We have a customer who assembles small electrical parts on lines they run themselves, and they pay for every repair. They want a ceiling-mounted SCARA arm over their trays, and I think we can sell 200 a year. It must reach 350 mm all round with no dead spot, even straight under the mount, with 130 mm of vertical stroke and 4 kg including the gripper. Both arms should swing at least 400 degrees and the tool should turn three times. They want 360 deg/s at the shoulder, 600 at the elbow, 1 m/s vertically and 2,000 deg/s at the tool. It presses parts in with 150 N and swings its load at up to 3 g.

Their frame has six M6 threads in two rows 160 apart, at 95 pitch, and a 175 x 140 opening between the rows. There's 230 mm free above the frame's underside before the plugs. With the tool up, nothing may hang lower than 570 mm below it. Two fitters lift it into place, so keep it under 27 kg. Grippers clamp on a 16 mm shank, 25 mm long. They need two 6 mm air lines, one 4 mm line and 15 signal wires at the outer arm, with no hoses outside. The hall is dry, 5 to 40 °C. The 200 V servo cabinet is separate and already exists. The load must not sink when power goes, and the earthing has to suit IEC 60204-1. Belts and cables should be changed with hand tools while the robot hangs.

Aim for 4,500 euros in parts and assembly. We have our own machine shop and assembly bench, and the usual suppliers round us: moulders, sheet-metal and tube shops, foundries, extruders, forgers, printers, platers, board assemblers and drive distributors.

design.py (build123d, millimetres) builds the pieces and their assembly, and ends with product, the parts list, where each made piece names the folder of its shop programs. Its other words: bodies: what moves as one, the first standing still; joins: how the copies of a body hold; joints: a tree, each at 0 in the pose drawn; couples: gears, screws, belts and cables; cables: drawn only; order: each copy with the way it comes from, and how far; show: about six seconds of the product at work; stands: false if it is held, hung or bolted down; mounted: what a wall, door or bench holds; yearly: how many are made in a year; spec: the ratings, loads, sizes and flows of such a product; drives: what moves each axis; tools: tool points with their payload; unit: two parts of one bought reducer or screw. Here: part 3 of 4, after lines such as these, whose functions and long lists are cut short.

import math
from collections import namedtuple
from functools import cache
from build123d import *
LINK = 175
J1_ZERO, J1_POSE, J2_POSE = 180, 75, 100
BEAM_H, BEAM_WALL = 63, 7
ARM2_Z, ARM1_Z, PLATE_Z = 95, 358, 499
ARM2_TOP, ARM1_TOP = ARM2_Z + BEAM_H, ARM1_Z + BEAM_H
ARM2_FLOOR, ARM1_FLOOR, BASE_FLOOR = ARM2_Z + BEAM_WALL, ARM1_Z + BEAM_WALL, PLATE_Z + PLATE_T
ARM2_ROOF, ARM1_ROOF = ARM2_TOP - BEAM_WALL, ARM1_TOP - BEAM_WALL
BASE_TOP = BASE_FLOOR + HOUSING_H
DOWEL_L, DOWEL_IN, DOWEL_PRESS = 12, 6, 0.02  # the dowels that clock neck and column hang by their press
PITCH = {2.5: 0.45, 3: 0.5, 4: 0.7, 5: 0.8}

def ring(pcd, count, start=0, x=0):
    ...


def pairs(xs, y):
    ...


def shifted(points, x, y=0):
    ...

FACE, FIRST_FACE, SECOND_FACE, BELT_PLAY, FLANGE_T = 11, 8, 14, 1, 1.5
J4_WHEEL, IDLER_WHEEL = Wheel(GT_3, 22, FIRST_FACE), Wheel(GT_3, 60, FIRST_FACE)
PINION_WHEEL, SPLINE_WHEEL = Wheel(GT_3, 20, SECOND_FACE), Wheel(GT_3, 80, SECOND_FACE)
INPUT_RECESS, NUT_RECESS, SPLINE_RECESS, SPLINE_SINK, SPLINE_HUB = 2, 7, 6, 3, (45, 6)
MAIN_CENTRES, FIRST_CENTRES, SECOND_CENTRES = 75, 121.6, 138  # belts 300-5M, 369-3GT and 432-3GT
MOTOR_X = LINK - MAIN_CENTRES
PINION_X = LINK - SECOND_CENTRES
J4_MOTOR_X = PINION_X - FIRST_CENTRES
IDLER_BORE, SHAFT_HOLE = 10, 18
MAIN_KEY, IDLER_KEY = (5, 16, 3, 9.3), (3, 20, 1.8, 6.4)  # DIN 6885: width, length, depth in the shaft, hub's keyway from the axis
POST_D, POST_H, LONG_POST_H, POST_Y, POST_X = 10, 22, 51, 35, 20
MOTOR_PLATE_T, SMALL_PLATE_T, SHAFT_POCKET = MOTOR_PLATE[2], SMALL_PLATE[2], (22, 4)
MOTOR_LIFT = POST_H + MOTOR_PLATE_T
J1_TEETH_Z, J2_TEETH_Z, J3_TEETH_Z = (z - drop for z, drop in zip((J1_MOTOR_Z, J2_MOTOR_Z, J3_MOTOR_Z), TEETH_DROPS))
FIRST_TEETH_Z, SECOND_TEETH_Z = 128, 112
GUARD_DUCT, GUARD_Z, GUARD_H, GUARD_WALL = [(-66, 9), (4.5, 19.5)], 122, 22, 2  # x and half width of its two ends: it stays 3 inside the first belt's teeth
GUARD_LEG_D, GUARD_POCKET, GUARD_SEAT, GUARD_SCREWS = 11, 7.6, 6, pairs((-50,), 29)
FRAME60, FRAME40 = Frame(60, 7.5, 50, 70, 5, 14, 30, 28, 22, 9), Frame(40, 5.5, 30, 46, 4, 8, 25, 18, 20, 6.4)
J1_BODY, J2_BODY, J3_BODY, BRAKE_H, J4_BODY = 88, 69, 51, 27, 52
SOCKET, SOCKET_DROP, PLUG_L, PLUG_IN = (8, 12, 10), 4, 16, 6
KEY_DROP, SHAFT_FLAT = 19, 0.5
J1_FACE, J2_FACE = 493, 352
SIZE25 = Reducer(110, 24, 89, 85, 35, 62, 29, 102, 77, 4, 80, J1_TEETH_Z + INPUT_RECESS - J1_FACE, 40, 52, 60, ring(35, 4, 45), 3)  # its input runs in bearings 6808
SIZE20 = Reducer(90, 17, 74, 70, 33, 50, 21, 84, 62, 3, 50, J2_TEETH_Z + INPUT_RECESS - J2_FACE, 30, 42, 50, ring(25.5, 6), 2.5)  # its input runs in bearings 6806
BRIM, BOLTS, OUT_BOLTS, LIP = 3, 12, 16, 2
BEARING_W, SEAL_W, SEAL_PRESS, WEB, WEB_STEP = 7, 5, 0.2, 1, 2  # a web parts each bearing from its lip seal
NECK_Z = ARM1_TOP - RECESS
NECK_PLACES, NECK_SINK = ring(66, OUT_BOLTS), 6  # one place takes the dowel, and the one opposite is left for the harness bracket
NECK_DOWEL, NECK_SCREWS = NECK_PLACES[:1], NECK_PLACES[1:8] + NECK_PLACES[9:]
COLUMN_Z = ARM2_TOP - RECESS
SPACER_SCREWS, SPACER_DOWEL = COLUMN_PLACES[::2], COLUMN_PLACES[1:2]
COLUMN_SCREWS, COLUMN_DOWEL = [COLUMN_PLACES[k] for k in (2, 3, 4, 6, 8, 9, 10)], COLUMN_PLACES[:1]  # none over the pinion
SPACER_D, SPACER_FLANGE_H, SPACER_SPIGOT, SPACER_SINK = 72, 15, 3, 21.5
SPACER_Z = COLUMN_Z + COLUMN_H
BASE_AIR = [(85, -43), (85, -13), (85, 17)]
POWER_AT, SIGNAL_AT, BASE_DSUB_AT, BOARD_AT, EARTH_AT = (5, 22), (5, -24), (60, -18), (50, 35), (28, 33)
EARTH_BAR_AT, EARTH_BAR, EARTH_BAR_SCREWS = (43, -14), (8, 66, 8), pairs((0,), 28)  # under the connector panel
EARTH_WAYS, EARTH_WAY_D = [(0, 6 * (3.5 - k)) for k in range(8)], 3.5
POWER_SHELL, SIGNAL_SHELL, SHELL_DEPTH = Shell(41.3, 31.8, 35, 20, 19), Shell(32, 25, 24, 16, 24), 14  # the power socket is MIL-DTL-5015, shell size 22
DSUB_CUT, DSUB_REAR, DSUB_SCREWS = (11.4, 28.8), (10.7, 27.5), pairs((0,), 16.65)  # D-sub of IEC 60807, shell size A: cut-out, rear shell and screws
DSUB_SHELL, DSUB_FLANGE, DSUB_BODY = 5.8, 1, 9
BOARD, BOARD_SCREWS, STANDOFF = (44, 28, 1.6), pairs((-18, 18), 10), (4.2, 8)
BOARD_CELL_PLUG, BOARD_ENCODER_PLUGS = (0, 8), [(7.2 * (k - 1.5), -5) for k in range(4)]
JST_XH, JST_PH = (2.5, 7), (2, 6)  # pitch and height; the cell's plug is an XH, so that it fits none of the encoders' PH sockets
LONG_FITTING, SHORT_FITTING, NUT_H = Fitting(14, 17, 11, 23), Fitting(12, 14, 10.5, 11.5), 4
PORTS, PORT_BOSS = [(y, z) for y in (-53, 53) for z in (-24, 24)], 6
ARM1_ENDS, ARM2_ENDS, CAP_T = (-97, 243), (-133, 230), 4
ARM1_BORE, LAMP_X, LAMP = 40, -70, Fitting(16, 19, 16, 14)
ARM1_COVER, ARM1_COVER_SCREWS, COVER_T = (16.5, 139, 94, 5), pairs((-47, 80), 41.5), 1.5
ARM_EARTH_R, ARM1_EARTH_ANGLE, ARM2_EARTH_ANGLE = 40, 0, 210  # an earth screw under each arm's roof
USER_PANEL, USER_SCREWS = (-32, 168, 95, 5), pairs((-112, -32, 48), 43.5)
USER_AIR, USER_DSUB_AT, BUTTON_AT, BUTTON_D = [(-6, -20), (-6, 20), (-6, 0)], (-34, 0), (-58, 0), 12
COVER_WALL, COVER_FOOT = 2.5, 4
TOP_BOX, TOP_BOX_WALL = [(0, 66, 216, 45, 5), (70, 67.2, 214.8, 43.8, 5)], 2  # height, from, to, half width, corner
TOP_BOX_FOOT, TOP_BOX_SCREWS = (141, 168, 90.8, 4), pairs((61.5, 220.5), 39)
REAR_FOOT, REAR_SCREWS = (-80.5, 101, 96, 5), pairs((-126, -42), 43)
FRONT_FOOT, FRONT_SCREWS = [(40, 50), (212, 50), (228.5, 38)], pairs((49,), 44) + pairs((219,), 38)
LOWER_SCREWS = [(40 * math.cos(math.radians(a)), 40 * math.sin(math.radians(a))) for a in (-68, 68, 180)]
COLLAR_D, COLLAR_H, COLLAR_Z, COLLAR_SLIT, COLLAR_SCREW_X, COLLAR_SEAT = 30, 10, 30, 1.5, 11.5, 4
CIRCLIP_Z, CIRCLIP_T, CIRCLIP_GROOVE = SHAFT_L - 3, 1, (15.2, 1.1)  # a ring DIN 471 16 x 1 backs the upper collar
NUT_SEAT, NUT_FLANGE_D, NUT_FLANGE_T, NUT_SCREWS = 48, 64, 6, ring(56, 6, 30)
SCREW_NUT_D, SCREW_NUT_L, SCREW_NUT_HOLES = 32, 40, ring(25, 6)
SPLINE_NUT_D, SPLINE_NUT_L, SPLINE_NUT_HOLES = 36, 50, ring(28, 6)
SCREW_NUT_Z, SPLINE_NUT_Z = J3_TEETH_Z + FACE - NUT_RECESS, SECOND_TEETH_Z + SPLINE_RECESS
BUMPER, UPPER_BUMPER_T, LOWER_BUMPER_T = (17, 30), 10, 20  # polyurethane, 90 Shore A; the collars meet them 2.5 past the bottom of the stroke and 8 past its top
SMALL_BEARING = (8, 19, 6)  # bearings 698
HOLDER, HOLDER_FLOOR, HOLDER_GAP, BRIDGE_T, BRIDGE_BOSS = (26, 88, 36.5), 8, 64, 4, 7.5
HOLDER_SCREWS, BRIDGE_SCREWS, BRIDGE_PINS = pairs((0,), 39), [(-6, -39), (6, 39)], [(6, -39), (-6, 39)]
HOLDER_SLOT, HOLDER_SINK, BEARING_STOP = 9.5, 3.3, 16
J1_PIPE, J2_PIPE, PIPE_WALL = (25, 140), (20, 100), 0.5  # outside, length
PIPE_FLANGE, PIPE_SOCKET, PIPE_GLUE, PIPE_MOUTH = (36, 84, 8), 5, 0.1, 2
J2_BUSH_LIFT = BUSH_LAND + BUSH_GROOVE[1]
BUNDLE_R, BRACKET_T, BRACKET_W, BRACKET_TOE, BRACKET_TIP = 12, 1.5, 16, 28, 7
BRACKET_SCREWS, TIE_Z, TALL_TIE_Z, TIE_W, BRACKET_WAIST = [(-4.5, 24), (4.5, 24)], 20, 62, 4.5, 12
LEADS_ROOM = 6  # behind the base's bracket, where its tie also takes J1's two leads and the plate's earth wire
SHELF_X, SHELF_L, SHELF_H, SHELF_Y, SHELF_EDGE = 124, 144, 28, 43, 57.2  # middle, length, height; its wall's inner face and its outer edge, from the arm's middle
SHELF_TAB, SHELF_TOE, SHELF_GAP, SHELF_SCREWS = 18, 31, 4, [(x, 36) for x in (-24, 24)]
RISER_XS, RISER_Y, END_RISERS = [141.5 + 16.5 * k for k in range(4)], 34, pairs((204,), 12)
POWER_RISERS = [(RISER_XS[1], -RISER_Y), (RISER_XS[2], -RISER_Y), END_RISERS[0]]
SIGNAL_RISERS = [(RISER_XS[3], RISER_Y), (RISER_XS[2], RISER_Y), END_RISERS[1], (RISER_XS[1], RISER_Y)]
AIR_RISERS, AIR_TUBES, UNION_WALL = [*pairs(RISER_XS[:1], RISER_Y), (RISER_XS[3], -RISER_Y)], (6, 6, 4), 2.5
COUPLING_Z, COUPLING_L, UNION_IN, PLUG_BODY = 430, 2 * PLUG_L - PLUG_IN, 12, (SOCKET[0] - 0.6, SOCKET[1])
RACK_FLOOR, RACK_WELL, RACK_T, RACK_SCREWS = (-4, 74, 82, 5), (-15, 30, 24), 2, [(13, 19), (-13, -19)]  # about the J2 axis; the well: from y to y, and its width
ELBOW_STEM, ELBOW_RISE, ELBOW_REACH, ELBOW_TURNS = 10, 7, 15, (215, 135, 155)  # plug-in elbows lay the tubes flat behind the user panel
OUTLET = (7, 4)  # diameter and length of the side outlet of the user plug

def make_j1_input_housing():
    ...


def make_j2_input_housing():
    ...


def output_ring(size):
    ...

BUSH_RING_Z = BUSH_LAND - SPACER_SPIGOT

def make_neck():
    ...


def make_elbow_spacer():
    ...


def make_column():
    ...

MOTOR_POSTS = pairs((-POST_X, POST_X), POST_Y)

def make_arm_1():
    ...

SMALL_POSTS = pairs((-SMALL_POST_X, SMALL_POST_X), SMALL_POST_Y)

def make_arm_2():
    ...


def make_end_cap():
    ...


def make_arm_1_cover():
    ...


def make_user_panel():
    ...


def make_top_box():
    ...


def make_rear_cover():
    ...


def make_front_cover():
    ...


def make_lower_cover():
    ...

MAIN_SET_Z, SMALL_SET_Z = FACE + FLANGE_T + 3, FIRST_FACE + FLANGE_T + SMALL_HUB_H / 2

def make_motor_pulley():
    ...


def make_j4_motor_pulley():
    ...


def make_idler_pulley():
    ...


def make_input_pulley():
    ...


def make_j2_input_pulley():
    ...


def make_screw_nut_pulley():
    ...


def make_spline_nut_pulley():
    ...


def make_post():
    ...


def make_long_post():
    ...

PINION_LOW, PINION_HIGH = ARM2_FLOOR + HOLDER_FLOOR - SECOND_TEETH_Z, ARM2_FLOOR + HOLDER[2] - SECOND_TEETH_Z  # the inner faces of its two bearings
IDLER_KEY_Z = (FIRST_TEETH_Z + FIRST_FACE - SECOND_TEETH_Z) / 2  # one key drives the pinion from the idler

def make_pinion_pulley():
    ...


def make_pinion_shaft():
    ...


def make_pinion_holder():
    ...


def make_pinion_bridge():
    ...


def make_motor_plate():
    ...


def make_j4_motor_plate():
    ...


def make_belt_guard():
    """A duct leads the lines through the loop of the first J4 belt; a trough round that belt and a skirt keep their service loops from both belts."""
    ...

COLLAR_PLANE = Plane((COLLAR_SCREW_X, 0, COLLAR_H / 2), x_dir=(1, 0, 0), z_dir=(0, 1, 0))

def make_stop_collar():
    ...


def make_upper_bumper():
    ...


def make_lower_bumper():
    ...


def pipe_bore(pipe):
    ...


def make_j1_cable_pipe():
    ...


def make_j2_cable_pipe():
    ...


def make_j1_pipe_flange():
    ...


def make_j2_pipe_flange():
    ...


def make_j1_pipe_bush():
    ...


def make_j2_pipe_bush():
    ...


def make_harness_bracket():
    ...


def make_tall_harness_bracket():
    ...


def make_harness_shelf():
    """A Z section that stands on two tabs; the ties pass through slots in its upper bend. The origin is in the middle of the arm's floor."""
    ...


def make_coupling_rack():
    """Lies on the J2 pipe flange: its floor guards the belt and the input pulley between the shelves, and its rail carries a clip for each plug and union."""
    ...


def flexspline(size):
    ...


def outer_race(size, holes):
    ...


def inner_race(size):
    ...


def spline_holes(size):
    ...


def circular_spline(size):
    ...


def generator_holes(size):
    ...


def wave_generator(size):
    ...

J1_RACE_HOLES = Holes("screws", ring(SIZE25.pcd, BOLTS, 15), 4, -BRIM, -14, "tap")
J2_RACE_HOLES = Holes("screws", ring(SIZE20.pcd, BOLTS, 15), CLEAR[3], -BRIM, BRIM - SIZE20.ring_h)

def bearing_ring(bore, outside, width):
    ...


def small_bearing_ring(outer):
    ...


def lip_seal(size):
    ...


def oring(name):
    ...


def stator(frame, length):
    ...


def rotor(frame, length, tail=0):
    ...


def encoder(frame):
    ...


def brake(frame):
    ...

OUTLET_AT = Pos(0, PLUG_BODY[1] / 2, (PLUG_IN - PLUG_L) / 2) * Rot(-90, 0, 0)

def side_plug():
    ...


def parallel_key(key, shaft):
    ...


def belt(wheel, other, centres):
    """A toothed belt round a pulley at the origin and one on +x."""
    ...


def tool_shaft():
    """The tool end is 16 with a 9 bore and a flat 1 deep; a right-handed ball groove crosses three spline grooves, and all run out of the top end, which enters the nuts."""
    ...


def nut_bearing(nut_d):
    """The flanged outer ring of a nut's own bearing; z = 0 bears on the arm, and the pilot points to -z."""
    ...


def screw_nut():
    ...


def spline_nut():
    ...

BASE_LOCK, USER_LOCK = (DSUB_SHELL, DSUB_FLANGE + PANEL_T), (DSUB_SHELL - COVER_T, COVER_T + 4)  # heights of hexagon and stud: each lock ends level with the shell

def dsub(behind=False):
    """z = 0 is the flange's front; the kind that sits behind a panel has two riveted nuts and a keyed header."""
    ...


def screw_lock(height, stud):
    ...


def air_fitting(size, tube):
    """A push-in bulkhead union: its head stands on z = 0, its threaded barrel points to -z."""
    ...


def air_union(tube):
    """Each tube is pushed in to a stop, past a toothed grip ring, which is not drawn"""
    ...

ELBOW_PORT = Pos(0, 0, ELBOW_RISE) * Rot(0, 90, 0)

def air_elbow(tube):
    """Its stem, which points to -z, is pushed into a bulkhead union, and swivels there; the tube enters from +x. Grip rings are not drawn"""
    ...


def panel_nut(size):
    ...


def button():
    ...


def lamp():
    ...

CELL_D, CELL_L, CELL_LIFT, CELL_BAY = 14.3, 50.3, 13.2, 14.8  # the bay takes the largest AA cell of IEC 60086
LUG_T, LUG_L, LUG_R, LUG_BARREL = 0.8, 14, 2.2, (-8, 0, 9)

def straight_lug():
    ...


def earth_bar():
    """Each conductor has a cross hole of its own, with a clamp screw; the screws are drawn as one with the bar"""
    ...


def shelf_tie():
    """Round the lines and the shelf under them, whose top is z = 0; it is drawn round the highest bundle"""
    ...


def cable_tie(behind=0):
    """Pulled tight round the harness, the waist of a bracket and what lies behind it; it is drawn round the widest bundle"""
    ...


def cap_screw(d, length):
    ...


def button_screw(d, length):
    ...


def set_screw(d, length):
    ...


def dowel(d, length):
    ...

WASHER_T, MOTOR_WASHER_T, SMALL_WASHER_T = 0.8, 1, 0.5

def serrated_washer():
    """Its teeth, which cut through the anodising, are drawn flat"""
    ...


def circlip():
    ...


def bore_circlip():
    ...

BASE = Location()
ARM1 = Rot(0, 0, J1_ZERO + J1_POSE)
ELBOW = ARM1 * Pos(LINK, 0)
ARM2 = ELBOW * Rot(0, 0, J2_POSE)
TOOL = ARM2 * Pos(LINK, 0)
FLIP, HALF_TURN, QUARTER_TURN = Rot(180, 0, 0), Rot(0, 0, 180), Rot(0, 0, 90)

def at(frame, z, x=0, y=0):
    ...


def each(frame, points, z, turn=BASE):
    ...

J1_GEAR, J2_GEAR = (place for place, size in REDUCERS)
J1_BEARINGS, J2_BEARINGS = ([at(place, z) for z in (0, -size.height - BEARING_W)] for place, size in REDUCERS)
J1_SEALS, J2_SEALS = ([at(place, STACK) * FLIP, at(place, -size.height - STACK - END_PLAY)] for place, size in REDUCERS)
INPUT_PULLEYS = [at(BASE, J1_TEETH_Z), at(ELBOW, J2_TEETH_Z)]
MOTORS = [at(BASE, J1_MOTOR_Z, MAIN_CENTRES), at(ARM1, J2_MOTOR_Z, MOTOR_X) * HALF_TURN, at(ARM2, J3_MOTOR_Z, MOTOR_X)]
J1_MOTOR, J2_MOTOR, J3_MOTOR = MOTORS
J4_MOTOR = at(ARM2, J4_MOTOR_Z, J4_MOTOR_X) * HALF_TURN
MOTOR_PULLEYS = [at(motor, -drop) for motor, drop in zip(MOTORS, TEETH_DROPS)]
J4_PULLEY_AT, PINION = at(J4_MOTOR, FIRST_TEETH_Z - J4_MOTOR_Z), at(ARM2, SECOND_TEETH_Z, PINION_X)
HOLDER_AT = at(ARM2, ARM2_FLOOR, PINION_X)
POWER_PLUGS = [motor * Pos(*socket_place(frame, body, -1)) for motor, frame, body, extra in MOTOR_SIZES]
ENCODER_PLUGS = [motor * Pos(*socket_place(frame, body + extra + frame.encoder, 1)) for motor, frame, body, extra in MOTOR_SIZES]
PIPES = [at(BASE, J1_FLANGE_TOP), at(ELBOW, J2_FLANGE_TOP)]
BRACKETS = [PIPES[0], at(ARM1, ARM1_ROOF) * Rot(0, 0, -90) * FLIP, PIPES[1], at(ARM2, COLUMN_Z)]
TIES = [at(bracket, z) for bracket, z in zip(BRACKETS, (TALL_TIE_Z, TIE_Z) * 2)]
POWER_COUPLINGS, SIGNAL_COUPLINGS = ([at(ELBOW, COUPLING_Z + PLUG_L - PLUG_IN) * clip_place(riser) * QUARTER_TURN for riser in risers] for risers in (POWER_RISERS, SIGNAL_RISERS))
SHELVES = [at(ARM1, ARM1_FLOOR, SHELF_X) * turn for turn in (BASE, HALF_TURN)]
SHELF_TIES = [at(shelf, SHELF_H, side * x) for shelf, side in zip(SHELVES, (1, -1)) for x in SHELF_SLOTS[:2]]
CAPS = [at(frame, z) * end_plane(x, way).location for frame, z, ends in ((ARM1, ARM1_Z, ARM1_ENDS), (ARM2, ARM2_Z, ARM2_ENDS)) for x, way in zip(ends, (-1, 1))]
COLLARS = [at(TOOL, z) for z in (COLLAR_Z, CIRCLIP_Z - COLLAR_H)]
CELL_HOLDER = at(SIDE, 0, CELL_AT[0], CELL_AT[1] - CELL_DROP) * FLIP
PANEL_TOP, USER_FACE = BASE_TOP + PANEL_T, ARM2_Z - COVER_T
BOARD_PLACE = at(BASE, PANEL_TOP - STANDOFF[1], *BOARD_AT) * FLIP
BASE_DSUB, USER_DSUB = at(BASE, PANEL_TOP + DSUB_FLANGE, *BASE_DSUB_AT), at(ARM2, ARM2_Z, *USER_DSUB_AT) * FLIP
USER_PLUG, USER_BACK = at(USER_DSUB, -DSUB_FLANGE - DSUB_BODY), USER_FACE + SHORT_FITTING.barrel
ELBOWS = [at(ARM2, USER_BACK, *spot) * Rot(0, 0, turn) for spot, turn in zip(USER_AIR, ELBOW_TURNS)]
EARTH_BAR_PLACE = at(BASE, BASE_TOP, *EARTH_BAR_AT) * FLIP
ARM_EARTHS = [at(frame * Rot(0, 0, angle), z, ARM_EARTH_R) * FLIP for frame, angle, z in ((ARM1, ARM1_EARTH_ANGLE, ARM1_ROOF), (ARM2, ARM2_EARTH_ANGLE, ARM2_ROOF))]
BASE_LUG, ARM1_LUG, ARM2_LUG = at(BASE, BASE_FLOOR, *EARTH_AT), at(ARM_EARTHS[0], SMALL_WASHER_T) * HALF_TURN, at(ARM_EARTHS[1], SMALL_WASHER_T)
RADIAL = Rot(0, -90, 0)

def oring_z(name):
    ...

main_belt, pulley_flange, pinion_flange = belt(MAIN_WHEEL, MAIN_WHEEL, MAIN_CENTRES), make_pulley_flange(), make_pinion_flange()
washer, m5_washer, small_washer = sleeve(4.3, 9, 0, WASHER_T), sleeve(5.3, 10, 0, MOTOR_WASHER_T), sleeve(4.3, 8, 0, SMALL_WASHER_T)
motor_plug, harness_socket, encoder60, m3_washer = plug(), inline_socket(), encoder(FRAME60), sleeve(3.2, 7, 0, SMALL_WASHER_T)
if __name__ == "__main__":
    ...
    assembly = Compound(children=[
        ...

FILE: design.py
        at(BASE_LUG, LUG_T + SMALL_WASHER_T) * cap_screw(4, 8),  # Earth screw-1
        ARM2_LUG * straight_lug(),  # Arm earth lug-1
        *[*ARM_EARTHS, at(BASE_LUG, LUG_T), *each(BASE, shifted(EARTH_BAR_SCREWS, *EARTH_BAR_AT), PANEL_TOP)] * serrated_washer(),  # Earth washer
        EARTH_BAR_PLACE * earth_bar(),  # Earth bar-1
        *each(BASE, shifted(EARTH_BAR_SCREWS, *EARTH_BAR_AT), PANEL_TOP + SMALL_WASHER_T) * button_screw(4, 10),  # Earth bar screw
        *[at(lug, LUG_T) for lug in (ARM1_LUG, ARM2_LUG)] * cap_screw(4, 6),  # Arm earth screw
        # shoulder
        J1_GEAR * make_j1_input_housing(),  # J1 input housing-1
        J1_GEAR * flexspline(SIZE25),  # J1 flexspline-1
        J1_GEAR * outer_race(SIZE25, J1_RACE_HOLES),  # J1 cross-roller outer ring-1
        J1_GEAR * inner_race(SIZE25),  # J1 cross-roller inner ring-1
        at(ARM1, J1_FACE) * circular_spline(SIZE25),  # J1 circular spline-1
        J1_GEAR * wave_generator(SIZE25),  # J1 wave generator-1
        at(J1_GEAR, oring_z("J1 housing")) * oring("J1 housing"),  # J1 housing O-ring-1
        at(J1_GEAR, -SIZE25.height - oring_z("neck")) * oring("neck"),  # Neck O-ring-1
        *each(BASE, ring(SIZE25.pcd, BOLTS, 15), BASE_FLOOR - 4.5) * cap_screw(4, 30),  # J1 reducer screw
        at(ARM1, NECK_Z) * make_neck(),  # Neck-1
        at(ARM1, NECK_Z + DOWEL_IN - DOWEL_L, *NECK_DOWEL[0]) * dowel(5, DOWEL_L),  # Neck dowel-1
        *each(ARM1, output_ring(SIZE25), NECK_Z + NECK_SINK, FLIP) * cap_screw(4, 40),  # J1 output screw
        # arm 1
        at(ARM1, ARM1_Z) * make_arm_1(),  # Arm 1-1
        *each(ARM1, NECK_SCREWS, ARM1_ROOF, FLIP) * m5_washer,  # Arm 1 washer
        *each(ARM1, NECK_SCREWS, ARM1_ROOF - MOTOR_WASHER_T, FLIP) * cap_screw(5, 16),  # Arm 1 screw
        at(ARM1, ARM1_TOP) * make_top_box(),  # Top box-1
        *each(ARM1, TOP_BOX_SCREWS, ARM1_TOP + TOP_BOX_WALL) * m3_washer,  # Top box washer
        *each(ARM1, TOP_BOX_SCREWS, ARM1_TOP + TOP_BOX_WALL + SMALL_WASHER_T) * button_screw(3, 8),  # Top box screw
        at(ARM1, ARM1_Z - COVER_T) * make_arm_1_cover(),  # Arm 1 cover-1
        *each(ARM1, ARM1_COVER_SCREWS, ARM1_Z - COVER_T, FLIP) * button_screw(3, 8),  # Arm 1 cover screw
        at(ARM1, ARM1_Z, LAMP_X) * FLIP * lamp(),  # Status lamp-1
        at(ARM1, ARM1_FLOOR, LAMP_X) * panel_nut(LAMP),  # Lamp nut-1
        *CAPS * make_end_cap(),  # End cap
        *[place for cap in CAPS for place in each(cap, PORTS, CAP_T)] * button_screw(5, 12),  # End cap screw
        # elbow
        J2_GEAR * make_j2_input_housing(),  # J2 input housing-1
        J2_GEAR * flexspline(SIZE20),  # J2 flexspline-1
        J2_GEAR * outer_race(SIZE20, J2_RACE_HOLES),  # J2 cross-roller outer ring-1
        J2_GEAR * inner_race(SIZE20),  # J2 cross-roller inner ring-1
        at(ARM2, J2_FACE) * circular_spline(SIZE20),  # J2 circular spline-1
        J2_GEAR * wave_generator(SIZE20),  # J2 wave generator-1
        at(J2_GEAR, oring_z("J2 housing")) * oring("J2 housing"),  # J2 housing O-ring-1
        at(J2_GEAR, -SIZE20.height - oring_z("spacer")) * oring("spacer"),  # Spacer O-ring-1
        *each(J2_GEAR, J2_RACE_HOLES.at, -SIZE20.ring_h, FLIP) * cap_screw(3, 30),  # J2 reducer screw
        at(ARM2, SPACER_Z) * make_elbow_spacer(),  # Elbow spacer-1
        *each(ARM2, output_ring(SIZE20), SPACER_Z + SPACER_SINK, FLIP) * cap_screw(3, 25),  # J2 output screw
        at(ARM2, COLUMN_Z) * make_column(),  # Column-1
        *[at(ARM2, COLUMN_Z + DOWEL_IN - DOWEL_L, *COLUMN_DOWEL[0]), at(ARM2, SPACER_Z - DOWEL_IN, *SPACER_DOWEL[0])] * dowel(4, DOWEL_L),  # Column dowel
        *each(ARM2, SPACER_SCREWS, SPACER_Z + SPACER_FLANGE_H) * small_washer,  # Spacer washer
        *each(ARM2, SPACER_SCREWS, SPACER_Z + SPACER_FLANGE_H + SMALL_WASHER_T) * cap_screw(4, 25),  # Spacer screw
        # inputs of shoulder and elbow
        *J1_BEARINGS * bearing_ring(SIZE25.journal + 5, SIZE25.seat, BEARING_W),  # Input bearing outer ring
        *J1_BEARINGS * bearing_ring(SIZE25.journal, SIZE25.journal + 4.9, BEARING_W),  # Input bearing inner ring
        *J2_BEARINGS * bearing_ring(SIZE20.journal + 5, SIZE20.seat, BEARING_W),  # J2 input bearing outer ring
        *J2_BEARINGS * bearing_ring(SIZE20.journal, SIZE20.journal + 4.9, BEARING_W),  # J2 input bearing inner ring
        *J1_SEALS * lip_seal(SIZE25),  # Lip seal
        *J2_SEALS * lip_seal(SIZE20),  # J2 lip seal
        INPUT_PULLEYS[0] * make_input_pulley(),  # Input pulley-1
        INPUT_PULLEYS[1] * make_j2_input_pulley(),  # J2 input pulley-1
        *each(INPUT_PULLEYS[0], SIZE25.inputs, FACE) * cap_screw(SIZE25.input_screw, 16),  # Input pulley screw
        *each(INPUT_PULLEYS[1], SIZE20.inputs, FACE) * cap_screw(SIZE20.input_screw, 16),  # J2 input pulley screw
        *[place for motor in MOTORS[:2] for place in each(motor, MOTOR_POSTS, -MOTOR_LIFT)] * make_post(),  # Post
        *each(ELBOW, pairs((0,), POST_Y), ARM1_FLOOR) * make_post(),  # Post
        *each(BASE, pairs((0,), POST_Y), BASE_FLOOR) * make_long_post(),  # Long post
        *[place for motor in MOTORS[:2] for place in each(motor, MOTOR_POSTS, WASHER_T)] * cap_screw(4, 35),  # Post screw
        # harness guides
        *each(PIPES[0], pairs((0,), POST_Y), 0) * cap_screw(4, 65),  # J1 pipe screw
        *each(PIPES[1], pairs((0,), POST_Y), 0) * cap_screw(4, 35),  # J2 pipe screw
        at(PIPES[0], PIPE_SOCKET - PIPE_FLANGE[2]) * make_j1_cable_pipe(),  # J1 cable pipe-1
        at(PIPES[1], PIPE_SOCKET - PIPE_FLANGE[2]) * make_j2_cable_pipe(),  # J2 cable pipe-1
        at(PIPES[0], -PIPE_FLANGE[2]) * make_j1_pipe_flange(),  # J1 pipe flange-1
        at(PIPES[1], -PIPE_FLANGE[2]) * make_j2_pipe_flange(),  # J2 pipe flange-1
        at(ARM1, NECK_Z) * make_j1_pipe_bush(),  # J1 pipe bush-1
        at(ARM2, SPACER_Z - SPACER_SPIGOT + J2_BUSH_LIFT) * make_j2_pipe_bush(),  # J2 pipe bush-1
        at(ARM2, SPACER_Z + BUSH_RING_Z) * bore_circlip(),  # Bush circlip-1
        *BRACKETS[::2] * make_tall_harness_bracket(),  # Tall harness bracket
        *BRACKETS[1::2] * make_harness_bracket(),  # Harness bracket
        *[place for bracket in BRACKETS for place in each(bracket, BRACKET_SCREWS, BRACKET_T)] * button_screw(3, 6),  # Bracket screw
        TIES[0] * cable_tie(LEADS_ROOM),  # Base cable tie-1
        *TIES[1:] * cable_tie(),  # Cable tie
        *SHELVES * make_harness_shelf(),  # Harness shelf
        *[place for shelf in SHELVES for place in each(shelf, SHELF_SCREWS, BRACKET_T)] * button_screw(3, 6),  # Shelf screw

        *SHELF_TIES * shelf_tie(),  # Shelf tie
        PIPES[1] * make_coupling_rack(),  # Coupling rack-1
        *each(PIPES[1], RACK_SCREWS, RACK_T) * m3_washer,  # Rack washer
        *each(PIPES[1], RACK_SCREWS, RACK_T + SMALL_WASHER_T) * cap_screw(3, 8),  # Rack screw
        *POWER_COUPLINGS * motor_plug,  # Harness power plug
        *POWER_COUPLINGS * harness_socket,  # Harness power socket
        *SIGNAL_COUPLINGS * motor_plug,  # Harness signal plug
        *SIGNAL_COUPLINGS * harness_socket,  # Harness signal socket
        *each(ARM1, AIR_RISERS[:2], COUPLING_Z) * air_union(6),  # Air union 6
        *each(ARM1, AIR_RISERS[2:], COUPLING_Z) * air_union(4),  # Air union 4
        # motors
        J1_MOTOR * stator(FRAME60, J1_BODY),  # J1 stator-1
        J1_MOTOR * rotor(FRAME60, J1_BODY),  # J1 rotor-1
        at(J1_MOTOR, J1_BODY) * encoder60,  # J1 encoder-1
        J2_MOTOR * stator(FRAME60, J2_BODY),  # J2 stator-1
        J2_MOTOR * rotor(FRAME60, J2_BODY),  # J2 rotor-1
        at(J2_MOTOR, J2_BODY) * encoder60,  # J2 encoder-1
        J3_MOTOR * stator(FRAME60, J3_BODY),  # J3 stator-1
        J3_MOTOR * rotor(FRAME60, J3_BODY, BRAKE_H),  # J3 rotor-1
        at(J3_MOTOR, J3_BODY) * brake(FRAME60),  # J3 brake-1
        at(J3_MOTOR, J3_BODY + BRAKE_H) * encoder60,  # J3 encoder-1
        J4_MOTOR * stator(FRAME40, J4_BODY),  # J4 stator-1
        J4_MOTOR * rotor(FRAME40, J4_BODY, BRAKE_H),  # J4 rotor-1
        at(J4_MOTOR, J4_BODY) * brake(FRAME40),  # J4 brake-1
        at(J4_MOTOR, J4_BODY + BRAKE_H) * encoder(FRAME40),  # J4 encoder-1
        *POWER_PLUGS * motor_plug,  # Power plug
        *ENCODER_PLUGS * motor_plug,  # Encoder plug
        *[at(motor, -MOTOR_PLATE_T) for motor in MOTORS] * make_motor_plate(),  # Motor plate
        *[place for motor in MOTORS for place in each(motor, ring(FRAME60.pcd, 4, 45), FRAME60.flange)] * m5_washer,  # Motor washer
        *[place for motor in MOTORS for place in each(motor, ring(FRAME60.pcd, 4, 45), FRAME60.flange + MOTOR_WASHER_T)] * cap_screw(5, 14),  # Motor screw
        *[place for motor in MOTORS for place in each(motor, MOTOR_POSTS, 0)] * washer,  # Washer
        *each(J3_MOTOR, MOTOR_POSTS, WASHER_T) * cap_screw(4, 12),  # Plate screw
        *MOTOR_PULLEYS * make_motor_pulley(),  # Motor pulley
        *[place for wheel in MOTOR_PULLEYS for place in (wheel * FLIP, at(wheel, FACE))] * pulley_flange,  # Pulley flange
        *[at(motor, -KEY_DROP) for motor in MOTORS] * parallel_key(MAIN_KEY, FRAME60.shaft),  # Motor key
        *[at(wheel, MAIN_SET_Z, -FRAME60.shaft / 2 - 6) * RADIAL for wheel in MOTOR_PULLEYS] * set_screw(4, 6),  # Pulley set screw
        *[INPUT_PULLEYS[0], at(ARM1, J2_TEETH_Z, MOTOR_X), MOTOR_PULLEYS[2]] * main_belt,  # Main belt
        # arm 2
        at(ARM2, ARM2_Z) * make_arm_2(),  # Arm 2-1
        *each(ARM2, COLUMN_SCREWS, ARM2_ROOF, FLIP) * small_washer,  # Arm 2 washer
        *each(ARM2, COLUMN_SCREWS, ARM2_ROOF - SMALL_WASHER_T, FLIP) * cap_screw(4, 16),  # Arm 2 screw
        at(ARM2, ARM2_TOP) * make_front_cover(),  # Front cover-1
        at(ARM2, ARM2_TOP) * make_rear_cover(),  # Rear cover-1
        *each(ARM2, FRONT_SCREWS + REAR_SCREWS, ARM2_TOP + COVER_FOOT) * m3_washer,  # Cover washer
        *each(ARM2, FRONT_SCREWS + REAR_SCREWS, ARM2_TOP + COVER_FOOT + SMALL_WASHER_T) * button_screw(3, 10),  # Cover screw
        at(TOOL, ARM2_Z) * make_lower_cover(),  # Lower cover-1
        *each(TOOL, LOWER_SCREWS, ARM2_Z - COVER_WALL, FLIP) * m3_washer,  # Lower cover washer
        *each(TOOL, LOWER_SCREWS, ARM2_Z - COVER_WALL - SMALL_WASHER_T, FLIP) * cap_screw(3, 8),  # Lower cover screw
        at(ARM2, USER_FACE) * make_user_panel(),  # User panel-1
        *each(ARM2, USER_SCREWS, USER_FACE, FLIP) * button_screw(3, 8),  # User panel screw
        USER_DSUB * dsub(behind=True),  # User socket-1
        *each(USER_DSUB, DSUB_SCREWS, COVER_T) * screw_lock(*USER_LOCK),  # User screw lock
        USER_PLUG * side_plug(),  # User plug-1
        *each(ARM2, USER_AIR[:2], USER_FACE, FLIP) * air_fitting(SHORT_FITTING, 6),  # User air fitting 6
        *each(ARM2, USER_AIR[2:], USER_FACE, FLIP) * air_fitting(SHORT_FITTING, 4),  # User air fitting 4
        *ELBOWS[:2] * air_elbow(6),  # Air elbow 6
        *ELBOWS[2:] * air_elbow(4),  # Air elbow 4
        at(ARM2, USER_FACE, *BUTTON_AT) * FLIP * button(),  # Brake button-1
        *each(ARM2, USER_AIR + [BUTTON_AT], ARM2_Z) * panel_nut(SHORT_FITTING),  # User panel nut
        # J4 drive
        at(J4_MOTOR, -SMALL_PLATE_T) * make_j4_motor_plate(),  # J4 motor plate-1
        *each(J4_MOTOR, ring(FRAME40.pcd, 4, 45), FRAME40.flange) * cap_screw(4, 10),  # J4 motor screw
        *each(J4_MOTOR, SMALL_POSTS, -SMALL_PLATE_T, FLIP) * washer,  # Washer
        *each(J4_MOTOR, SMALL_POSTS, -SMALL_PLATE_T - WASHER_T, FLIP) * cap_screw(4, 12),  # Plate screw
        J4_PULLEY_AT * make_j4_motor_pulley(),  # J4 motor pulley-1
        at(J4_PULLEY_AT, SMALL_SET_Z, SHAFT_FLAT - FRAME40.shaft / 2 - 5) * RADIAL * set_screw(4, 5),  # J4 set screw-1
        *[J4_PULLEY_AT * FLIP, at(J4_PULLEY_AT, FIRST_FACE), PINION * FLIP] * pinion_flange,  # Pinion flange
        at(ARM2, FIRST_TEETH_Z, J4_MOTOR_X) * belt(J4_WHEEL, IDLER_WHEEL, FIRST_CENTRES),  # J4 first belt-1
        PINION * belt(PINION_WHEEL, SPLINE_WHEEL, SECOND_CENTRES),  # J4 second belt-1
        at(ARM2, GUARD_Z) * make_belt_guard(),  # Belt guard-1
        *each(ARM2, GUARD_SCREWS, ARM2_ROOF - GUARD_SEAT, FLIP) * m3_washer,  # Guard washer
        *each(ARM2, GUARD_SCREWS, ARM2_ROOF - GUARD_SEAT - SMALL_WASHER_T, FLIP) * cap_screw(3, 12),  # Guard screw
        PINION * make_pinion_shaft(),  # Pinion shaft-1
        PINION * make_pinion_pulley(),  # Pinion pulley-1
        at(ARM2, FIRST_TEETH_Z, PINION_X) * make_idler_pulley(),  # Idler pulley-1
        at(PINION, IDLER_KEY_Z) * parallel_key(IDLER_KEY, IDLER_BORE),  # Idler key-1
        *[at(PINION, z) for z in (PINION_LOW - SMALL_BEARING[2], PINION_HIGH)] * small_bearing_ring(outer=True),  # Pinion bearing outer ring
        *[at(PINION, z) for z in (PINION_LOW - SMALL_BEARING[2], PINION_HIGH)] * small_bearing_ring(outer=False),  # Pinion bearing inner ring
        HOLDER_AT * make_pinion_holder(),  # Pinion holder-1
        at(HOLDER_AT, HOLDER[2]) * make_pinion_bridge(),  # Pinion bridge-1
        *each(HOLDER_AT, BRIDGE_PINS, HOLDER[2] - 4.5) * dowel(3, 8),  # Bridge dowel
        *each(HOLDER_AT, BRIDGE_SCREWS, HOLDER[2] + BRIDGE_T) * button_screw(4, 12),  # Bridge screw
        *each(HOLDER_AT, HOLDER_SCREWS, HOLDER_SINK - BEAM_WALL, FLIP) * washer,  # Washer
        *each(HOLDER_AT, HOLDER_SCREWS, HOLDER_SINK - BEAM_WALL - WASHER_T, FLIP) * button_screw(4, 12),  # Holder screw
        # tool shaft
        TOOL * tool_shaft(),  # Tool shaft-1
        at(TOOL, SCREW_NUT_Z) * screw_nut(),  # Screw nut-1
        at(TOOL, ARM2_TOP) * nut_bearing(SCREW_NUT_D),  # Screw nut bearing-1
        at(TOOL, SPLINE_NUT_Z) * spline_nut(),  # Spline nut-1
        at(TOOL, ARM2_Z) * FLIP * nut_bearing(SPLINE_NUT_D),  # Spline nut bearing-1
        *(each(TOOL, NUT_SCREWS, ARM2_TOP + NUT_FLANGE_T) + each(TOOL, NUT_SCREWS, ARM2_Z - NUT_FLANGE_T, FLIP)) * cap_screw(4, 12),  # Nut flange screw
        at(TOOL, J3_TEETH_Z) * make_screw_nut_pulley(),  # Screw nut pulley-1
        at(TOOL, SECOND_TEETH_Z) * make_spline_nut_pulley(),  # Spline nut pulley-1
        *(each(TOOL, SCREW_NUT_HOLES, J3_TEETH_Z, FLIP) + each(TOOL, SPLINE_NUT_HOLES, SECOND_TEETH_Z + SECOND_FACE - SPLINE_SINK)) * cap_screw(4, 12),  # Nut pulley screw
        at(TOOL, SCREW_NUT_Z + SCREW_NUT_L) * make_upper_bumper(),  # Upper bumper-1
        at(TOOL, SPLINE_NUT_Z - SPLINE_NUT_L - LOWER_BUMPER_T) * make_lower_bumper(),  # Lower bumper-1
        *COLLARS * make_stop_collar(),  # Stop collar
        *[at(collar * COLLAR_PLANE.location, COLLAR_SEAT) for collar in COLLARS] * cap_screw(4, 10),  # Collar screw
        at(TOOL, CIRCLIP_Z) * circlip(),  # Circlip-1
    ])


# ================================================================ harness
# Supply, all from the controller's cabinet, whose two-channel emergency stop takes the torque off all four drives and drops the brake:
#   motor rails, 3 x 200 V from the drives, by the power socket's 13 A contacts: J1 3.8 A (11 A peak) on 4 x 0.75 mm2; J2 2.8 A (8.5 A) and J3 1.6 A (5 A) on 4 x 0.5 mm2; J4 1.1 A (3.5 A) on 4 x 0.25 mm2
#   24 V 0.3 A each from the brake outputs of the J3 and J4 drives, by a pair in their power cables; the button under arm 2 closes the controller's brake-release input, by its own two-core lead
#   5 V 0.2 A and one data pair for each encoder from its drive, by the signal socket; 24 V 20 mA from the controller's servo-on output for the lamp
#   3.6 V 0.1 mA from the cell, through the battery board's fuse, diode and resistor, into each encoder cable at the back of the signal socket
#   15 user wires, 30 V 0.5 A, from socket to socket; three air tubes, 0.59 MPa
#   protective earth, 1.5 mm2 from one contact of the power socket (17 of its 19 are taken: 12 phases, 4 brake wires and this) to the earth bar under the connector panel. The bar has a terminal for each
#   conductor: this feed, the four motor cables' earth cores, and the wires to the plate and to each arm. Serrated washers lock every earth screw and cut through paint and anodising; the bar's two earth the panel
# The lines are fine-stranded ETFE cores, loose in greased braids, and lie untwisted with J1 and J2 in the middle of their ranges. They twist between two ties, 240 apart at J1 and 279 at J2,
# where the outermost needs 4 mm more length at the end of the range; they are tied with 10 mm of slack, and drawn taut
def point(frame, x=0, y=0, z=0):
    return [round(v, 2) for v in (frame * Pos(x, y, z)).position]


def way(frame, x=0, y=0, z=0):
    return [round(a - b, 4) for a, b in zip((frame * Pos(x, y, z)).position, frame.position)]


def run(body, frame, d, corners):
    """A cable's way on one body: straight from corner to corner, bent round each at a good three diameters."""
    spots = [Vector(*corner) for corner in corners]
    legs = [(b - a).normalized() for a, b in zip(spots, spots[1:])]
    marks = [(spots[0], legs[0])]
    for spot, before, after in zip(spots[1:], legs, legs[1:]):
        turn, radius, inward = math.radians(before.get_angle(after)), 3.15 * d, (after - before * before.dot(after)).normalized()
        centre, steps = spot - before * radius * math.tan(turn / 2) + inward * radius, math.ceil(turn / 0.6)
        for sin, cos in ((math.sin(turn * k / steps), math.cos(turn * k / steps)) for k in range(steps + 1)):
            marks.append((centre + (before * sin - inward * cos) * radius, before * cos + inward * sin))
    marks.append((spots[-1], legs[-1]))
    return [[body, point(frame, *spot), way(frame, *heading)] for spot, heading in marks]


def lane(pipe, d, place):
    """A cable's place in a pipe: in the middle, against the wall at an angle, or at a radius and an angle."""
    radius, angle = place if isinstance(place, tuple) else ((pipe_bore(pipe) - d) / 2 - 0.3, place)
    return (0, 0) if place is None else ring(2 * radius, 1, angle)[0]


def plug_end(frame, place):
    return tuple((frame.inverse() * place * Pos(0, 0, PLUG_IN - PLUG_L)).position)


SOCKET_BACK, FITTING_BACK = PANEL_TOP - SHELL_DEPTH, BASE_TOP - LONG_FITTING.head
BASE_TIE, NECK_TIE, BOX_TIE, COLUMN_TIE = (tie.position.Z for tie in TIES)
POWER_ROW, BRAID_END, BOARD_WIRES_Z = 6.5, SOCKET_BACK - 4, 675  # the motor cables reach their socket side by side; their earth cores leave where the braids end
SHELF_TOP, SHELF_LEAVE, RISER_KNEE = ARM1_FLOOR + SHELF_H, 18, 417  # a line leaves its shelf so far before its riser, and turns upright at this height
Route = namedtuple("Route", "d finish j1 shelf riser j2", defaults=(None, None, None))


def upright(spot, *heights):
    return [(*spot[:2], z) for z in heights]


def from_power(place, z):
    return upright((POWER_AT[0] + POWER_ROW * place, POWER_AT[1]), SOCKET_BACK, z)


def from_signal(x, y, z):
    return upright((SIGNAL_AT[0] + x, SIGNAL_AT[1] + y), SOCKET_BACK, z)


def from_bar(k, x):
    terminal = point(EARTH_BAR_PLACE, *EARTH_WAYS[k], EARTH_BAR[2] / 2)
    return [terminal, (x, *terminal[1:])]


def into(port, lead, depth=0):
    """The last straight of a line on arm 2, along the z axis of its port."""
    return [point(ARM2.inverse() * port, z=z) for z in (lead, -depth)]


def to_j3(plugs, side):
    end = plug_end(ARM2, plugs[2])
    return (146.8, (22, side * 17.5, 146.8), *upright((end[0], side * 17.5), 146.8, 172), *upright(end, end[2] - 8, end[2]))


def to_j4(plugs, z):
    end = plug_end(ARM2, plugs[3])
    return (z, (end[0], end[1] / 2, z), *upright(end, end[2] - 8, end[2]))


LINES = {  # its lane in the J1 pipe; its place on a shelf, and the height of the row that it lies on; where it rises into the top box; its lane in the J2 pipe
    "J3 motor": Route(5, "black rubber", 304, (-52, 4), POWER_RISERS[0], 317),
    "J4 motor": Route(4, "black rubber", 275, (-48.7, 0), POWER_RISERS[1], 209),
    "J3 encoder": Route(3.5, "grey rubber", 125, (53.3, 0), SIGNAL_RISERS[0], 34),
    "J4 encoder": Route(3.5, "grey rubber", 97, (49.8, 0), SIGNAL_RISERS[1], 130),
    "button": Route(2, "grey rubber", 150, (56.1, 0), SIGNAL_RISERS[2], (1.5, 30)),
    "user wires": Route(5, "grey rubber", 63, (52, 4), SIGNAL_RISERS[3], 165),
    "air 2": Route(6, "blue plastic", 340, (-46.3, 4), AIR_RISERS[0], 258),
    "air 3": Route(6, "white plastic", 21, (46.3, 5), AIR_RISERS[1], 80),
    "air 1": Route(4, "blue plastic", None, (-52.7, 0), AIR_RISERS[2], 0),
    "arm 2 earth": Route(2.5, "green plastic", (4.8, 270), (-55.9, 0), POWER_RISERS[2], (1.6, 210)),
    "J2 motor": Route(5, "black rubber", 243, (45.5, 0)),
    "J2 encoder": Route(3.5, "grey rubber", 212, (-44.9, 0)),
    "arm 1 earth": Route(2.5, "green plastic", (4.4, ARM1_EARTH_ANGLE)),
    "lamp plus": Route(1.6, "red plastic", 174),
    "lamp minus": Route(1.6, "black plastic", 186),
}
BASE_LOOPS = {  # the service loops, on which the connector panel lifts 100: start, corners, and the height at which each turns down into the tie
    "J3 motor": (from_power(0, 679), (23, 56, 640), (59, 22, 652), 659),
    "J4 motor": (from_power(-2, 637), (37, 46, 638), (31, 25, 661), 649),
    "J3 encoder": (from_signal(0, 6, 677), (-33, 19, 663), (22, 44, 648), 649),
    "J4 encoder": (from_signal(-6, 3, 684), (-9, -14, 641), (46, -13, 666), 687),
    "button": (from_signal(3, 1, 681), (55, -53, 654), (60, -53, 638), 648),
    "user wires": (upright(BASE_DSUB_AT, PANEL_TOP - DSUB_BODY, 652), (-2, -54, 677), (-21, -36, 677), 643),
    "air 2": (upright(BASE_AIR[1], FITTING_BACK, 671), (61, 54, 650), (-16, 4, 672), 639),
    "air 3": (upright(BASE_AIR[0], FITTING_BACK, 671), (81, 19, 651), (-12, -8, 678), 638),
    "air 1": (upright(BASE_AIR[2], FITTING_BACK, 670), (70, -28, 679), (55, -59, 686), 648),
    "arm 2 earth": (from_bar(1, 36), (-16, -45, 682), (-32, -44, 681), 693),
    "J2 motor": (from_power(-1, 674), (-34, -28, 642), (11, -36, 689), 646),
    "J2 encoder": (from_signal(7, 4, 677), (74, -33, 659), (70, -9, 660), 646),
    "arm 1 earth": (from_bar(2, 36), (-28, -50, 666), (-16, 8, 692), 646),
    "lamp plus": (from_signal(7, -3, 680), (81, -23, 674), (78, -18, 667), 640),
    "lamp minus": (from_signal(7, -1, 680), (82, 4, 675), (74, 7, 668), 640),
    "J1 motor": (from_power(1, 667), (70, 1, 670), (46, 60, 659), 652),
    "J1 encoder": (from_signal(2, -7, 663), (45, 12, 679), (7, 38, 686), 641),
    "plate earth": (from_bar(0, 35), (-25, -41, 687), (-26, 29, 688), 639),
}
SAGS = {  # between the neck's tie and the shelves: the height of the first bend, a corner, and the x at which each comes into its place
    "J3 motor": (362, (25, -35, 386), 35), "J4 motor": (383, (15, -33, 375), 45), "J3 encoder": (380, (26, 50, 382), 48), "J4 encoder": (380, (32, 46, 386), 48),
    "button": (389, (-7, 12, 384), 43), "user wires": (379, (-26, 32, 360), 24), "air 2": (361, (32, -27, 379), 33), "air 3": (366, (11, 46, 380), 35),
    "air 1": (381, (16, -39, 368), 44), "arm 2 earth": (387, (0, -18, 377), 37), "J2 motor": (383, (4, 16, 361), 44), "J2 encoder": (377, (13, -27, 367), 47),
}
ARCHES = {  # in the top box, from the rack over to the J2 pipe: the heights of the two corners
    "J3 motor": (468, 482), "J4 motor": (469, 496), "J3 encoder": (470, 469), "J4 encoder": (467, 471), "button": (463, 466),
    "user wires": (478, 495), "air 2": (486, 472), "air 3": (469, 491), "air 1": (468, 473), "arm 2 earth": (462, 479),
}
TAILS = {  # in arm 2: the height of the first bend, and the corners after it. The user panel's lines pass the guard's duct to service loops, on which the panel drops 90
    "J3 motor": to_j3(POWER_PLUGS, -1), "J4 motor": to_j4(POWER_PLUGS, 143), "J3 encoder": to_j3(ENCODER_PLUGS, 1), "J4 encoder": to_j4(ENCODER_PLUGS, 139),
    "button": (172, (0, -14, 120), (-27, -49, 118), (-35, -55, 119), *into(at(ARM2, USER_FACE + 16, *BUTTON_AT), 8)),
    "user wires": (169, (-31, 7, 137), (-82, -10, 106), (-58, -41, 101), *into(at(USER_PLUG * OUTLET_AT, OUTLET[1]), 14)),
    "air 2": (172, (-3, -8, 148), (-67, -2, 105), *into(at(ELBOWS[0] * ELBOW_PORT, ELBOW_REACH), 51, UNION_IN)),
    "air 3": (141, (-45, 8, 117), (-65, 16, 109), *into(at(ELBOWS[1] * ELBOW_PORT, ELBOW_REACH), 47, UNION_IN)),
    "air 1": (168, (-6, 0, 141), (-81, 4, 105), (-52, 25, 100), *into(at(ELBOWS[2] * ELBOW_PORT, ELBOW_REACH), 4, UNION_IN)),
    "arm 2 earth": (172, (-7, 1, 159), *into(at(ARM2_LUG, LUG_R, -LUG_L) * RADIAL, 3)),
}


def cable(d, finish, through):
    return {"d": d, "finish": finish, "through": through}


def in_base(d, finish, corners):
    return cable(d, finish, run("base", BASE, d, corners))


def base_loop(name, spot, low):
    start, *corners, turn = BASE_LOOPS[name]
    return [*start, *corners, *upright(spot, turn, low)]


def through_shoulder(name, dip, *onward):
    line = LINES[name]
    spot = lane(J1_PIPE, line.d, line.j1)
    above = base_loop(name, point(Rot(0, 0, J1_ZERO), *spot), BASE_TIE - 6)
    return cable(line.d, line.finish, run("base", BASE, line.d, above) + run("arm 1", ARM1, line.d, [*upright(spot, NECK_TIE + 4, dip), *onward]))


def along_shelf(name, leave, *onward):
    (y, under), (dip, corner, enter) = LINES[name].shelf, SAGS[name]
    return through_shoulder(name, dip, corner, *[(x, y, SHELF_TOP + under + LINES[name].d / 2) for x in (enter, leave)], *onward)


def pushed_in(riser):
    return UNION_IN * (riser in AIR_RISERS)


def upper_way(name):
    riser = LINES[name].riser
    return along_shelf(name, riser[0] - SHELF_LEAVE * (riser not in END_RISERS), *upright(riser, RISER_KNEE, COUPLING_Z + pushed_in(riser)))


def lower_way(name):
    line, (rise, fall), (first, *corners) = LINES[name], ARCHES[name], TAILS[name]
    x, y = lane(J2_PIPE, line.d, line.j2)
    arch = [*upright(line.riser, COUPLING_Z + COUPLING_L - pushed_in(line.riser), rise), *upright((LINK + x, y), fall, SPACER_Z - SPACER_SPIGOT)]
    return cable(line.d, line.finish, run("arm 1", ARM1, line.d, arch) + run("arm 2", ARM2, line.d, [*upright((x, y), COLUMN_TIE + 6, first), *corners]))


def rise_to(end, z):
    return upright(end, z, end[2])


def earth_core(k):
    pin, (terminal, bend) = from_power(k - 2, BRAID_END)[1], from_bar(k + 3, 31)
    return in_base(1.6, "green plastic", [pin, (*bend[:2], BRAID_END), bend, terminal])


def earth_feed(z, x):
    terminal, bend = from_bar(7, x)
    return in_base(2.5, "green plastic", [*from_power(2, z), (*bend[:2], z), bend, terminal])


POLES = ((-1, "red plastic"), (1, "black plastic"))


def board_wire(plug, spot, side, colour, z, onward):
    plug_top = point(BOARD_PLACE, spot[0] + side * plug[0] / 2, spot[1], BOARD[2] + plug[1])
    return in_base(1.2, colour, [plug_top, (*plug_top[:2], z), (*onward[0], z), *onward[1:]])


def to_cell(side):
    """A loop that hangs beside the motor lets the side cover come off with the cell still connected."""
    x, y, z = point(CELL_HOLDER, -2 * side, CELL_L / 2 + 3, 8)
    return [(30 + side, -46), (30 + side, -46, 575 + side), (x, y, 575 + side), (x, y, z)]


def to_signal_socket(k, side):
    spot = (SIGNAL_AT[0] - 8 + 2 * k + side / 2, SIGNAL_AT[1] - 2 - 1.6 * k - side / 2)
    return [spot, (*spot, SOCKET_BACK)]


CABLES = [
    *[half(name) for name in TAILS for half in (upper_way, lower_way)],
    along_shelf("J2 motor", 120, (135, 36, 396), *rise_to(plug_end(ARM1, POWER_PLUGS[1]), 430)),
    along_shelf("J2 encoder", 122, (131, -28, 410), *rise_to(plug_end(ARM1, ENCODER_PLUGS[1]), 432)),
    through_shoulder("arm 1 earth", 379, (42, 0, 394), *rise_to(point(ARM1.inverse() * ARM1_LUG, *LUG_BARREL), 398)),
    *[through_shoulder(name, 381, *rise_to((LAMP_X, y, ARM1_Z + LAMP.barrel), 387)) for name, y in (("lamp plus", 2), ("lamp minus", -2))],
    # these three pass the base's tie behind its bracket, which keeps their loops from the J1 belt
    in_base(5.5, "black rubber", [*base_loop("J1 motor", (3.3, 16.4), 625), (9, 19, 601), *rise_to(plug_end(BASE, POWER_PLUGS[0]), 570)]),
    in_base(3.5, "grey rubber", [*base_loop("J1 encoder", (-1.5, 17.5), 626), (3, 31, 610), *rise_to(plug_end(BASE, ENCODER_PLUGS[0]), 617)]),
    in_base(3, "green plastic", [*base_loop("plate earth", (-4.7, 15.4), 627), *rise_to(point(BASE_LUG, *LUG_BARREL), 573)]),
    earth_feed(677, 30), *[earth_core(k) for k in range(4)],  # to the earth bar: from the power socket, and from each motor cable
    *[board_wire(JST_XH, BOARD_CELL_PLUG, side, colour, 680, to_cell(side)) for side, colour in POLES],  # cell
    *[board_wire(JST_PH, spot, side, colour, BOARD_WIRES_Z, to_signal_socket(k, side)) for k, spot in enumerate(BOARD_ENCODER_PLUGS) for side, colour in POLES],  # encoder back-up
]


# ================================================================ pieces
def made(name, material, finish):
    return {name: {"folder": name.lower().replace(" ", "_"), "material": material, "finish": finish}}


def tapped(group):
    return [{"male": False, "d": group.d, "pitch": PITCH[group.d], "from": [x, y, group.z], "to": [x, y, group.z + group.depth]} for x, y in group.at]


def thread(male, d, pitch, z0, z1):
    return [{"male": male, "d": d, "pitch": pitch, "from": [0, 0, z0], "to": [0, 0, z1]}]


def bought(name, sold_as, finish, material, grams, threads=None):
    return {name: {"bought": sold_as, "finish": finish, "material": material, "grams": grams, **({"threads": threads} if threads else {})}}


def reducer_pieces(joint, sold_as, size, grams, race_threads):
    names = ("flexspline", "cross-roller outer ring", "cross-roller inner ring", "circular spline", "wave generator")
    threads = (None, race_threads, None, tapped(spline_holes(size)), tapped(generator_holes(size)))
    return [bought(f"{joint} {name}", sold_as, "polished steel", "steel", g, t) for name, g, t in zip(names, grams, threads)]


def motor_pieces(joint, sold_as, grams):
    return [bought(f"{joint} {name}", sold_as, finish, material, g) for (name, finish, material), g in zip((("stator", "black paint", "aluminium"), ("rotor", "steel", "steel"), ("encoder", "black plastic", "PBT-GF30")), grams)]


AL, SHEET_AL, SHEET, STAINLESS, WHITE, BRIGHT = "aluminium 6061-T6", "aluminium 5052-H32", "steel DC01", "stainless steel 304", "#dcdcdc plastic", "polished aluminium"
J3_MOTOR_NAME = "AC servo motor 200 V 200 W 0.64 N m, 60 mm frame, with 24 V 1.5 N m spring-applied brake and multi-turn absolute encoder"
J4_MOTOR_NAME = "AC servo motor 200 V 100 W 0.32 N m, 40 mm frame, with 24 V 0.32 N m spring-applied brake and multi-turn absolute encoder"  # unbraked, the load would screw the shaft down
SCREW_SPLINE = "ball screw spline 1616, hollow shaft 16 x 9, lead 16, with two rotary nuts"
# Cap screws are class 12.9. Screws that clamp only metal are set with medium thread-locker; neck screws are drawn to 6.5 kN, spacer screws to 5.5 kN and column screws to 4.5 kN,
# on hardened washers, so that friction holds three times each joint's peak torque. The earth screws are dry, and locked by serrated washers.
# No thread-locker or retaining compound may touch a plastic, since it cracks ABS: the screws of the four white covers, the belt guard, the coupling rack, the board and the cell holder go in dry,
# are locked by a nylon patch (DIN 267-28) and take 0.15 N m; a washer spreads that to 8.5 MPa on covers, guard and rack
PLATED_SCREWS = ("Spacer screw", "Lower cover screw", "Collar screw")

STANDARD = {
    "ISO4762 M2.5x16": ["J2 input pulley screw"],
    "ISO4762 M3x8": ["Lower cover screw", "Rack screw"], "ISO4762 M3x12": ["Guard screw"], "ISO4762 M3x16": ["Input pulley screw"], "ISO4762 M3x25": ["J2 output screw"], "ISO4762 M3x30": ["J2 reducer screw"],
    "ISO4762 M4x6": ["Arm earth screw"], "ISO4762 M4x8": ["Earth screw"], "ISO4762 M4x10": ["J4 motor screw", "Collar screw"], "ISO4762 M4x12": ["Plate screw", "Nut flange screw", "Nut pulley screw"],
    "ISO4762 M4x16": ["Arm 2 screw"], "ISO4762 M4x25": ["Spacer screw"], "ISO4762 M4x30": ["J1 reducer screw"], "ISO4762 M4x35": ["Post screw", "J2 pipe screw"], "ISO4762 M4x40": ["J1 output screw"], "ISO4762 M4x65": ["J1 pipe screw"],
    "ISO4762 M5x14": ["Motor screw"], "ISO4762 M5x16": ["Housing screw", "Arm 1 screw"],
    "ISO7380 M3x6": ["Socket screw", "Board screw", "Bracket screw", "Shelf screw"], "ISO7380 M3x8": ["Top box screw", "Arm 1 cover screw", "User panel screw"], "ISO7380 M3x10": ["Cover screw"],
    "ISO7380 M4x6": ["Cell holder screw"], "ISO7380 M4x8": ["Side cover screw", "Connector panel screw"], "ISO7380 M4x10": ["Earth bar screw"], "ISO7380 M4x12": ["Holder screw", "Bridge screw"], "ISO7380 M5x12": ["End cap screw"],
    "ISO4026 M4x5": ["J4 set screw"], "ISO4026 M4x6": ["Pulley set screw"],
    "ISO7089 M3": ["Top box washer", "Cover washer", "Lower cover washer", "Guard washer", "Rack washer"], "ISO7089 M4": ["Washer"], "ISO7089 M5": ["Motor washer", "Arm 1 washer"],
    "ISO2338 3x8": ["Bridge dowel"], "ISO2338 4x12": ["Column dowel"], "ISO2338 5x12": ["Neck dowel"], "STANDOFF M3x8": ["Standoff"], "CELL AA": ["Encoder cell"],
    "BEARING 698": ["Pinion bearing outer ring", "Pinion bearing inner ring"],
    "ORING 88x1.5": ["J1 housing O-ring"], "ORING 72x1.5": ["J2 housing O-ring"], "ORING 65x1.5": ["Neck O-ring"], "ORING 54x1": ["Spacer O-ring"],
}
PIECES = [
    made("Mounting plate", "mild steel S235", "#d4d4d4 nickel"),
    made("Base housing", "aluminium A356", "#d0d0d0 paint"),
    *[made(name, SHEET, "#e6e6e3 paint") for name in ("Side cover", "Connector panel", "User panel")],
    made("Battery board", "FR4", "green plastic"),
    *[made(name, AL, BRIGHT) for name in ("J1 input housing", "J2 input housing", "Neck", "Elbow spacer", "Column")],
    *[made(name, "aluminium 6063-T6", "#dcdcdc anodised aluminium") for name in ("Arm 1", "Arm 2")],
    *[made(name, SHEET_AL, "#d0d0d0 anodised aluminium") for name in ("End cap", "Arm 1 cover")],
    *[made(name, "ABS", WHITE) for name in ("Top box", "Front cover", "Rear cover", "Lower cover")],
    *[made(name, AL, "aluminium") for name in ("Motor pulley", "J4 motor pulley", "Input pulley", "J2 input pulley", "Screw nut pulley", "Spline nut pulley", "Idler pulley", "Pinion pulley", "Pulley flange", "Pinion flange")],
    *[made(name, AL, "aluminium") for name in ("Pinion holder", "Pinion bridge", "Post", "Long post", "J1 pipe flange", "J2 pipe flange")],
    made("Pinion shaft", "steel C45", "blackened steel"),
    *[made(name, "mild steel S235", "zinc steel") for name in ("Motor plate", "J4 motor plate")],
    made("Stop collar", "steel C45", "#d4d4d4 nickel"),
    *[made(name, "TPU", "black rubber") for name in ("Upper bumper", "Lower bumper")],
    *[made(name, STAINLESS, "stainless steel") for name in ("J1 cable pipe", "J2 cable pipe", "Harness bracket", "Tall harness bracket", "Harness shelf")],
    *[made(name, "acetal (POM)", "white plastic") for name in ("J1 pipe bush", "J2 pipe bush")],
    *[made(name, "PA12", "grey plastic") for name in ("Belt guard", "Coupling rack")],
    *reducer_pieces("J1", "hollow strain wave reducer size 25, 80:1, with cross-roller output bearing", SIZE25, (110, 450, 330, 190, 360), tapped(J1_RACE_HOLES)),
    *reducer_pieces("J2", "hollow strain wave reducer size 20, 50:1, with cross-roller output bearing", SIZE20, (65, 200, 200, 190, 230), None),
    *motor_pieces("J1", "AC servo motor 200 V 550 W 1.75 N m, 60 mm frame, with multi-turn absolute encoder", (1250, 480, 110)),
    *motor_pieces("J2", "AC servo motor 200 V 400 W 1.27 N m, 60 mm frame, with multi-turn absolute encoder", (860, 330, 110)),
    *motor_pieces("J3", J3_MOTOR_NAME, (500, 240, 110)),
    bought("J3 brake", J3_MOTOR_NAME, "dark grey paint", "steel", 380),
    *motor_pieces("J4", J4_MOTOR_NAME, (270, 125, 50)),
    bought("J4 brake", J4_MOTOR_NAME, "dark grey paint", "steel", 190),
    bought("Tool shaft", SCREW_SPLINE, "polished steel", "steel", 340),
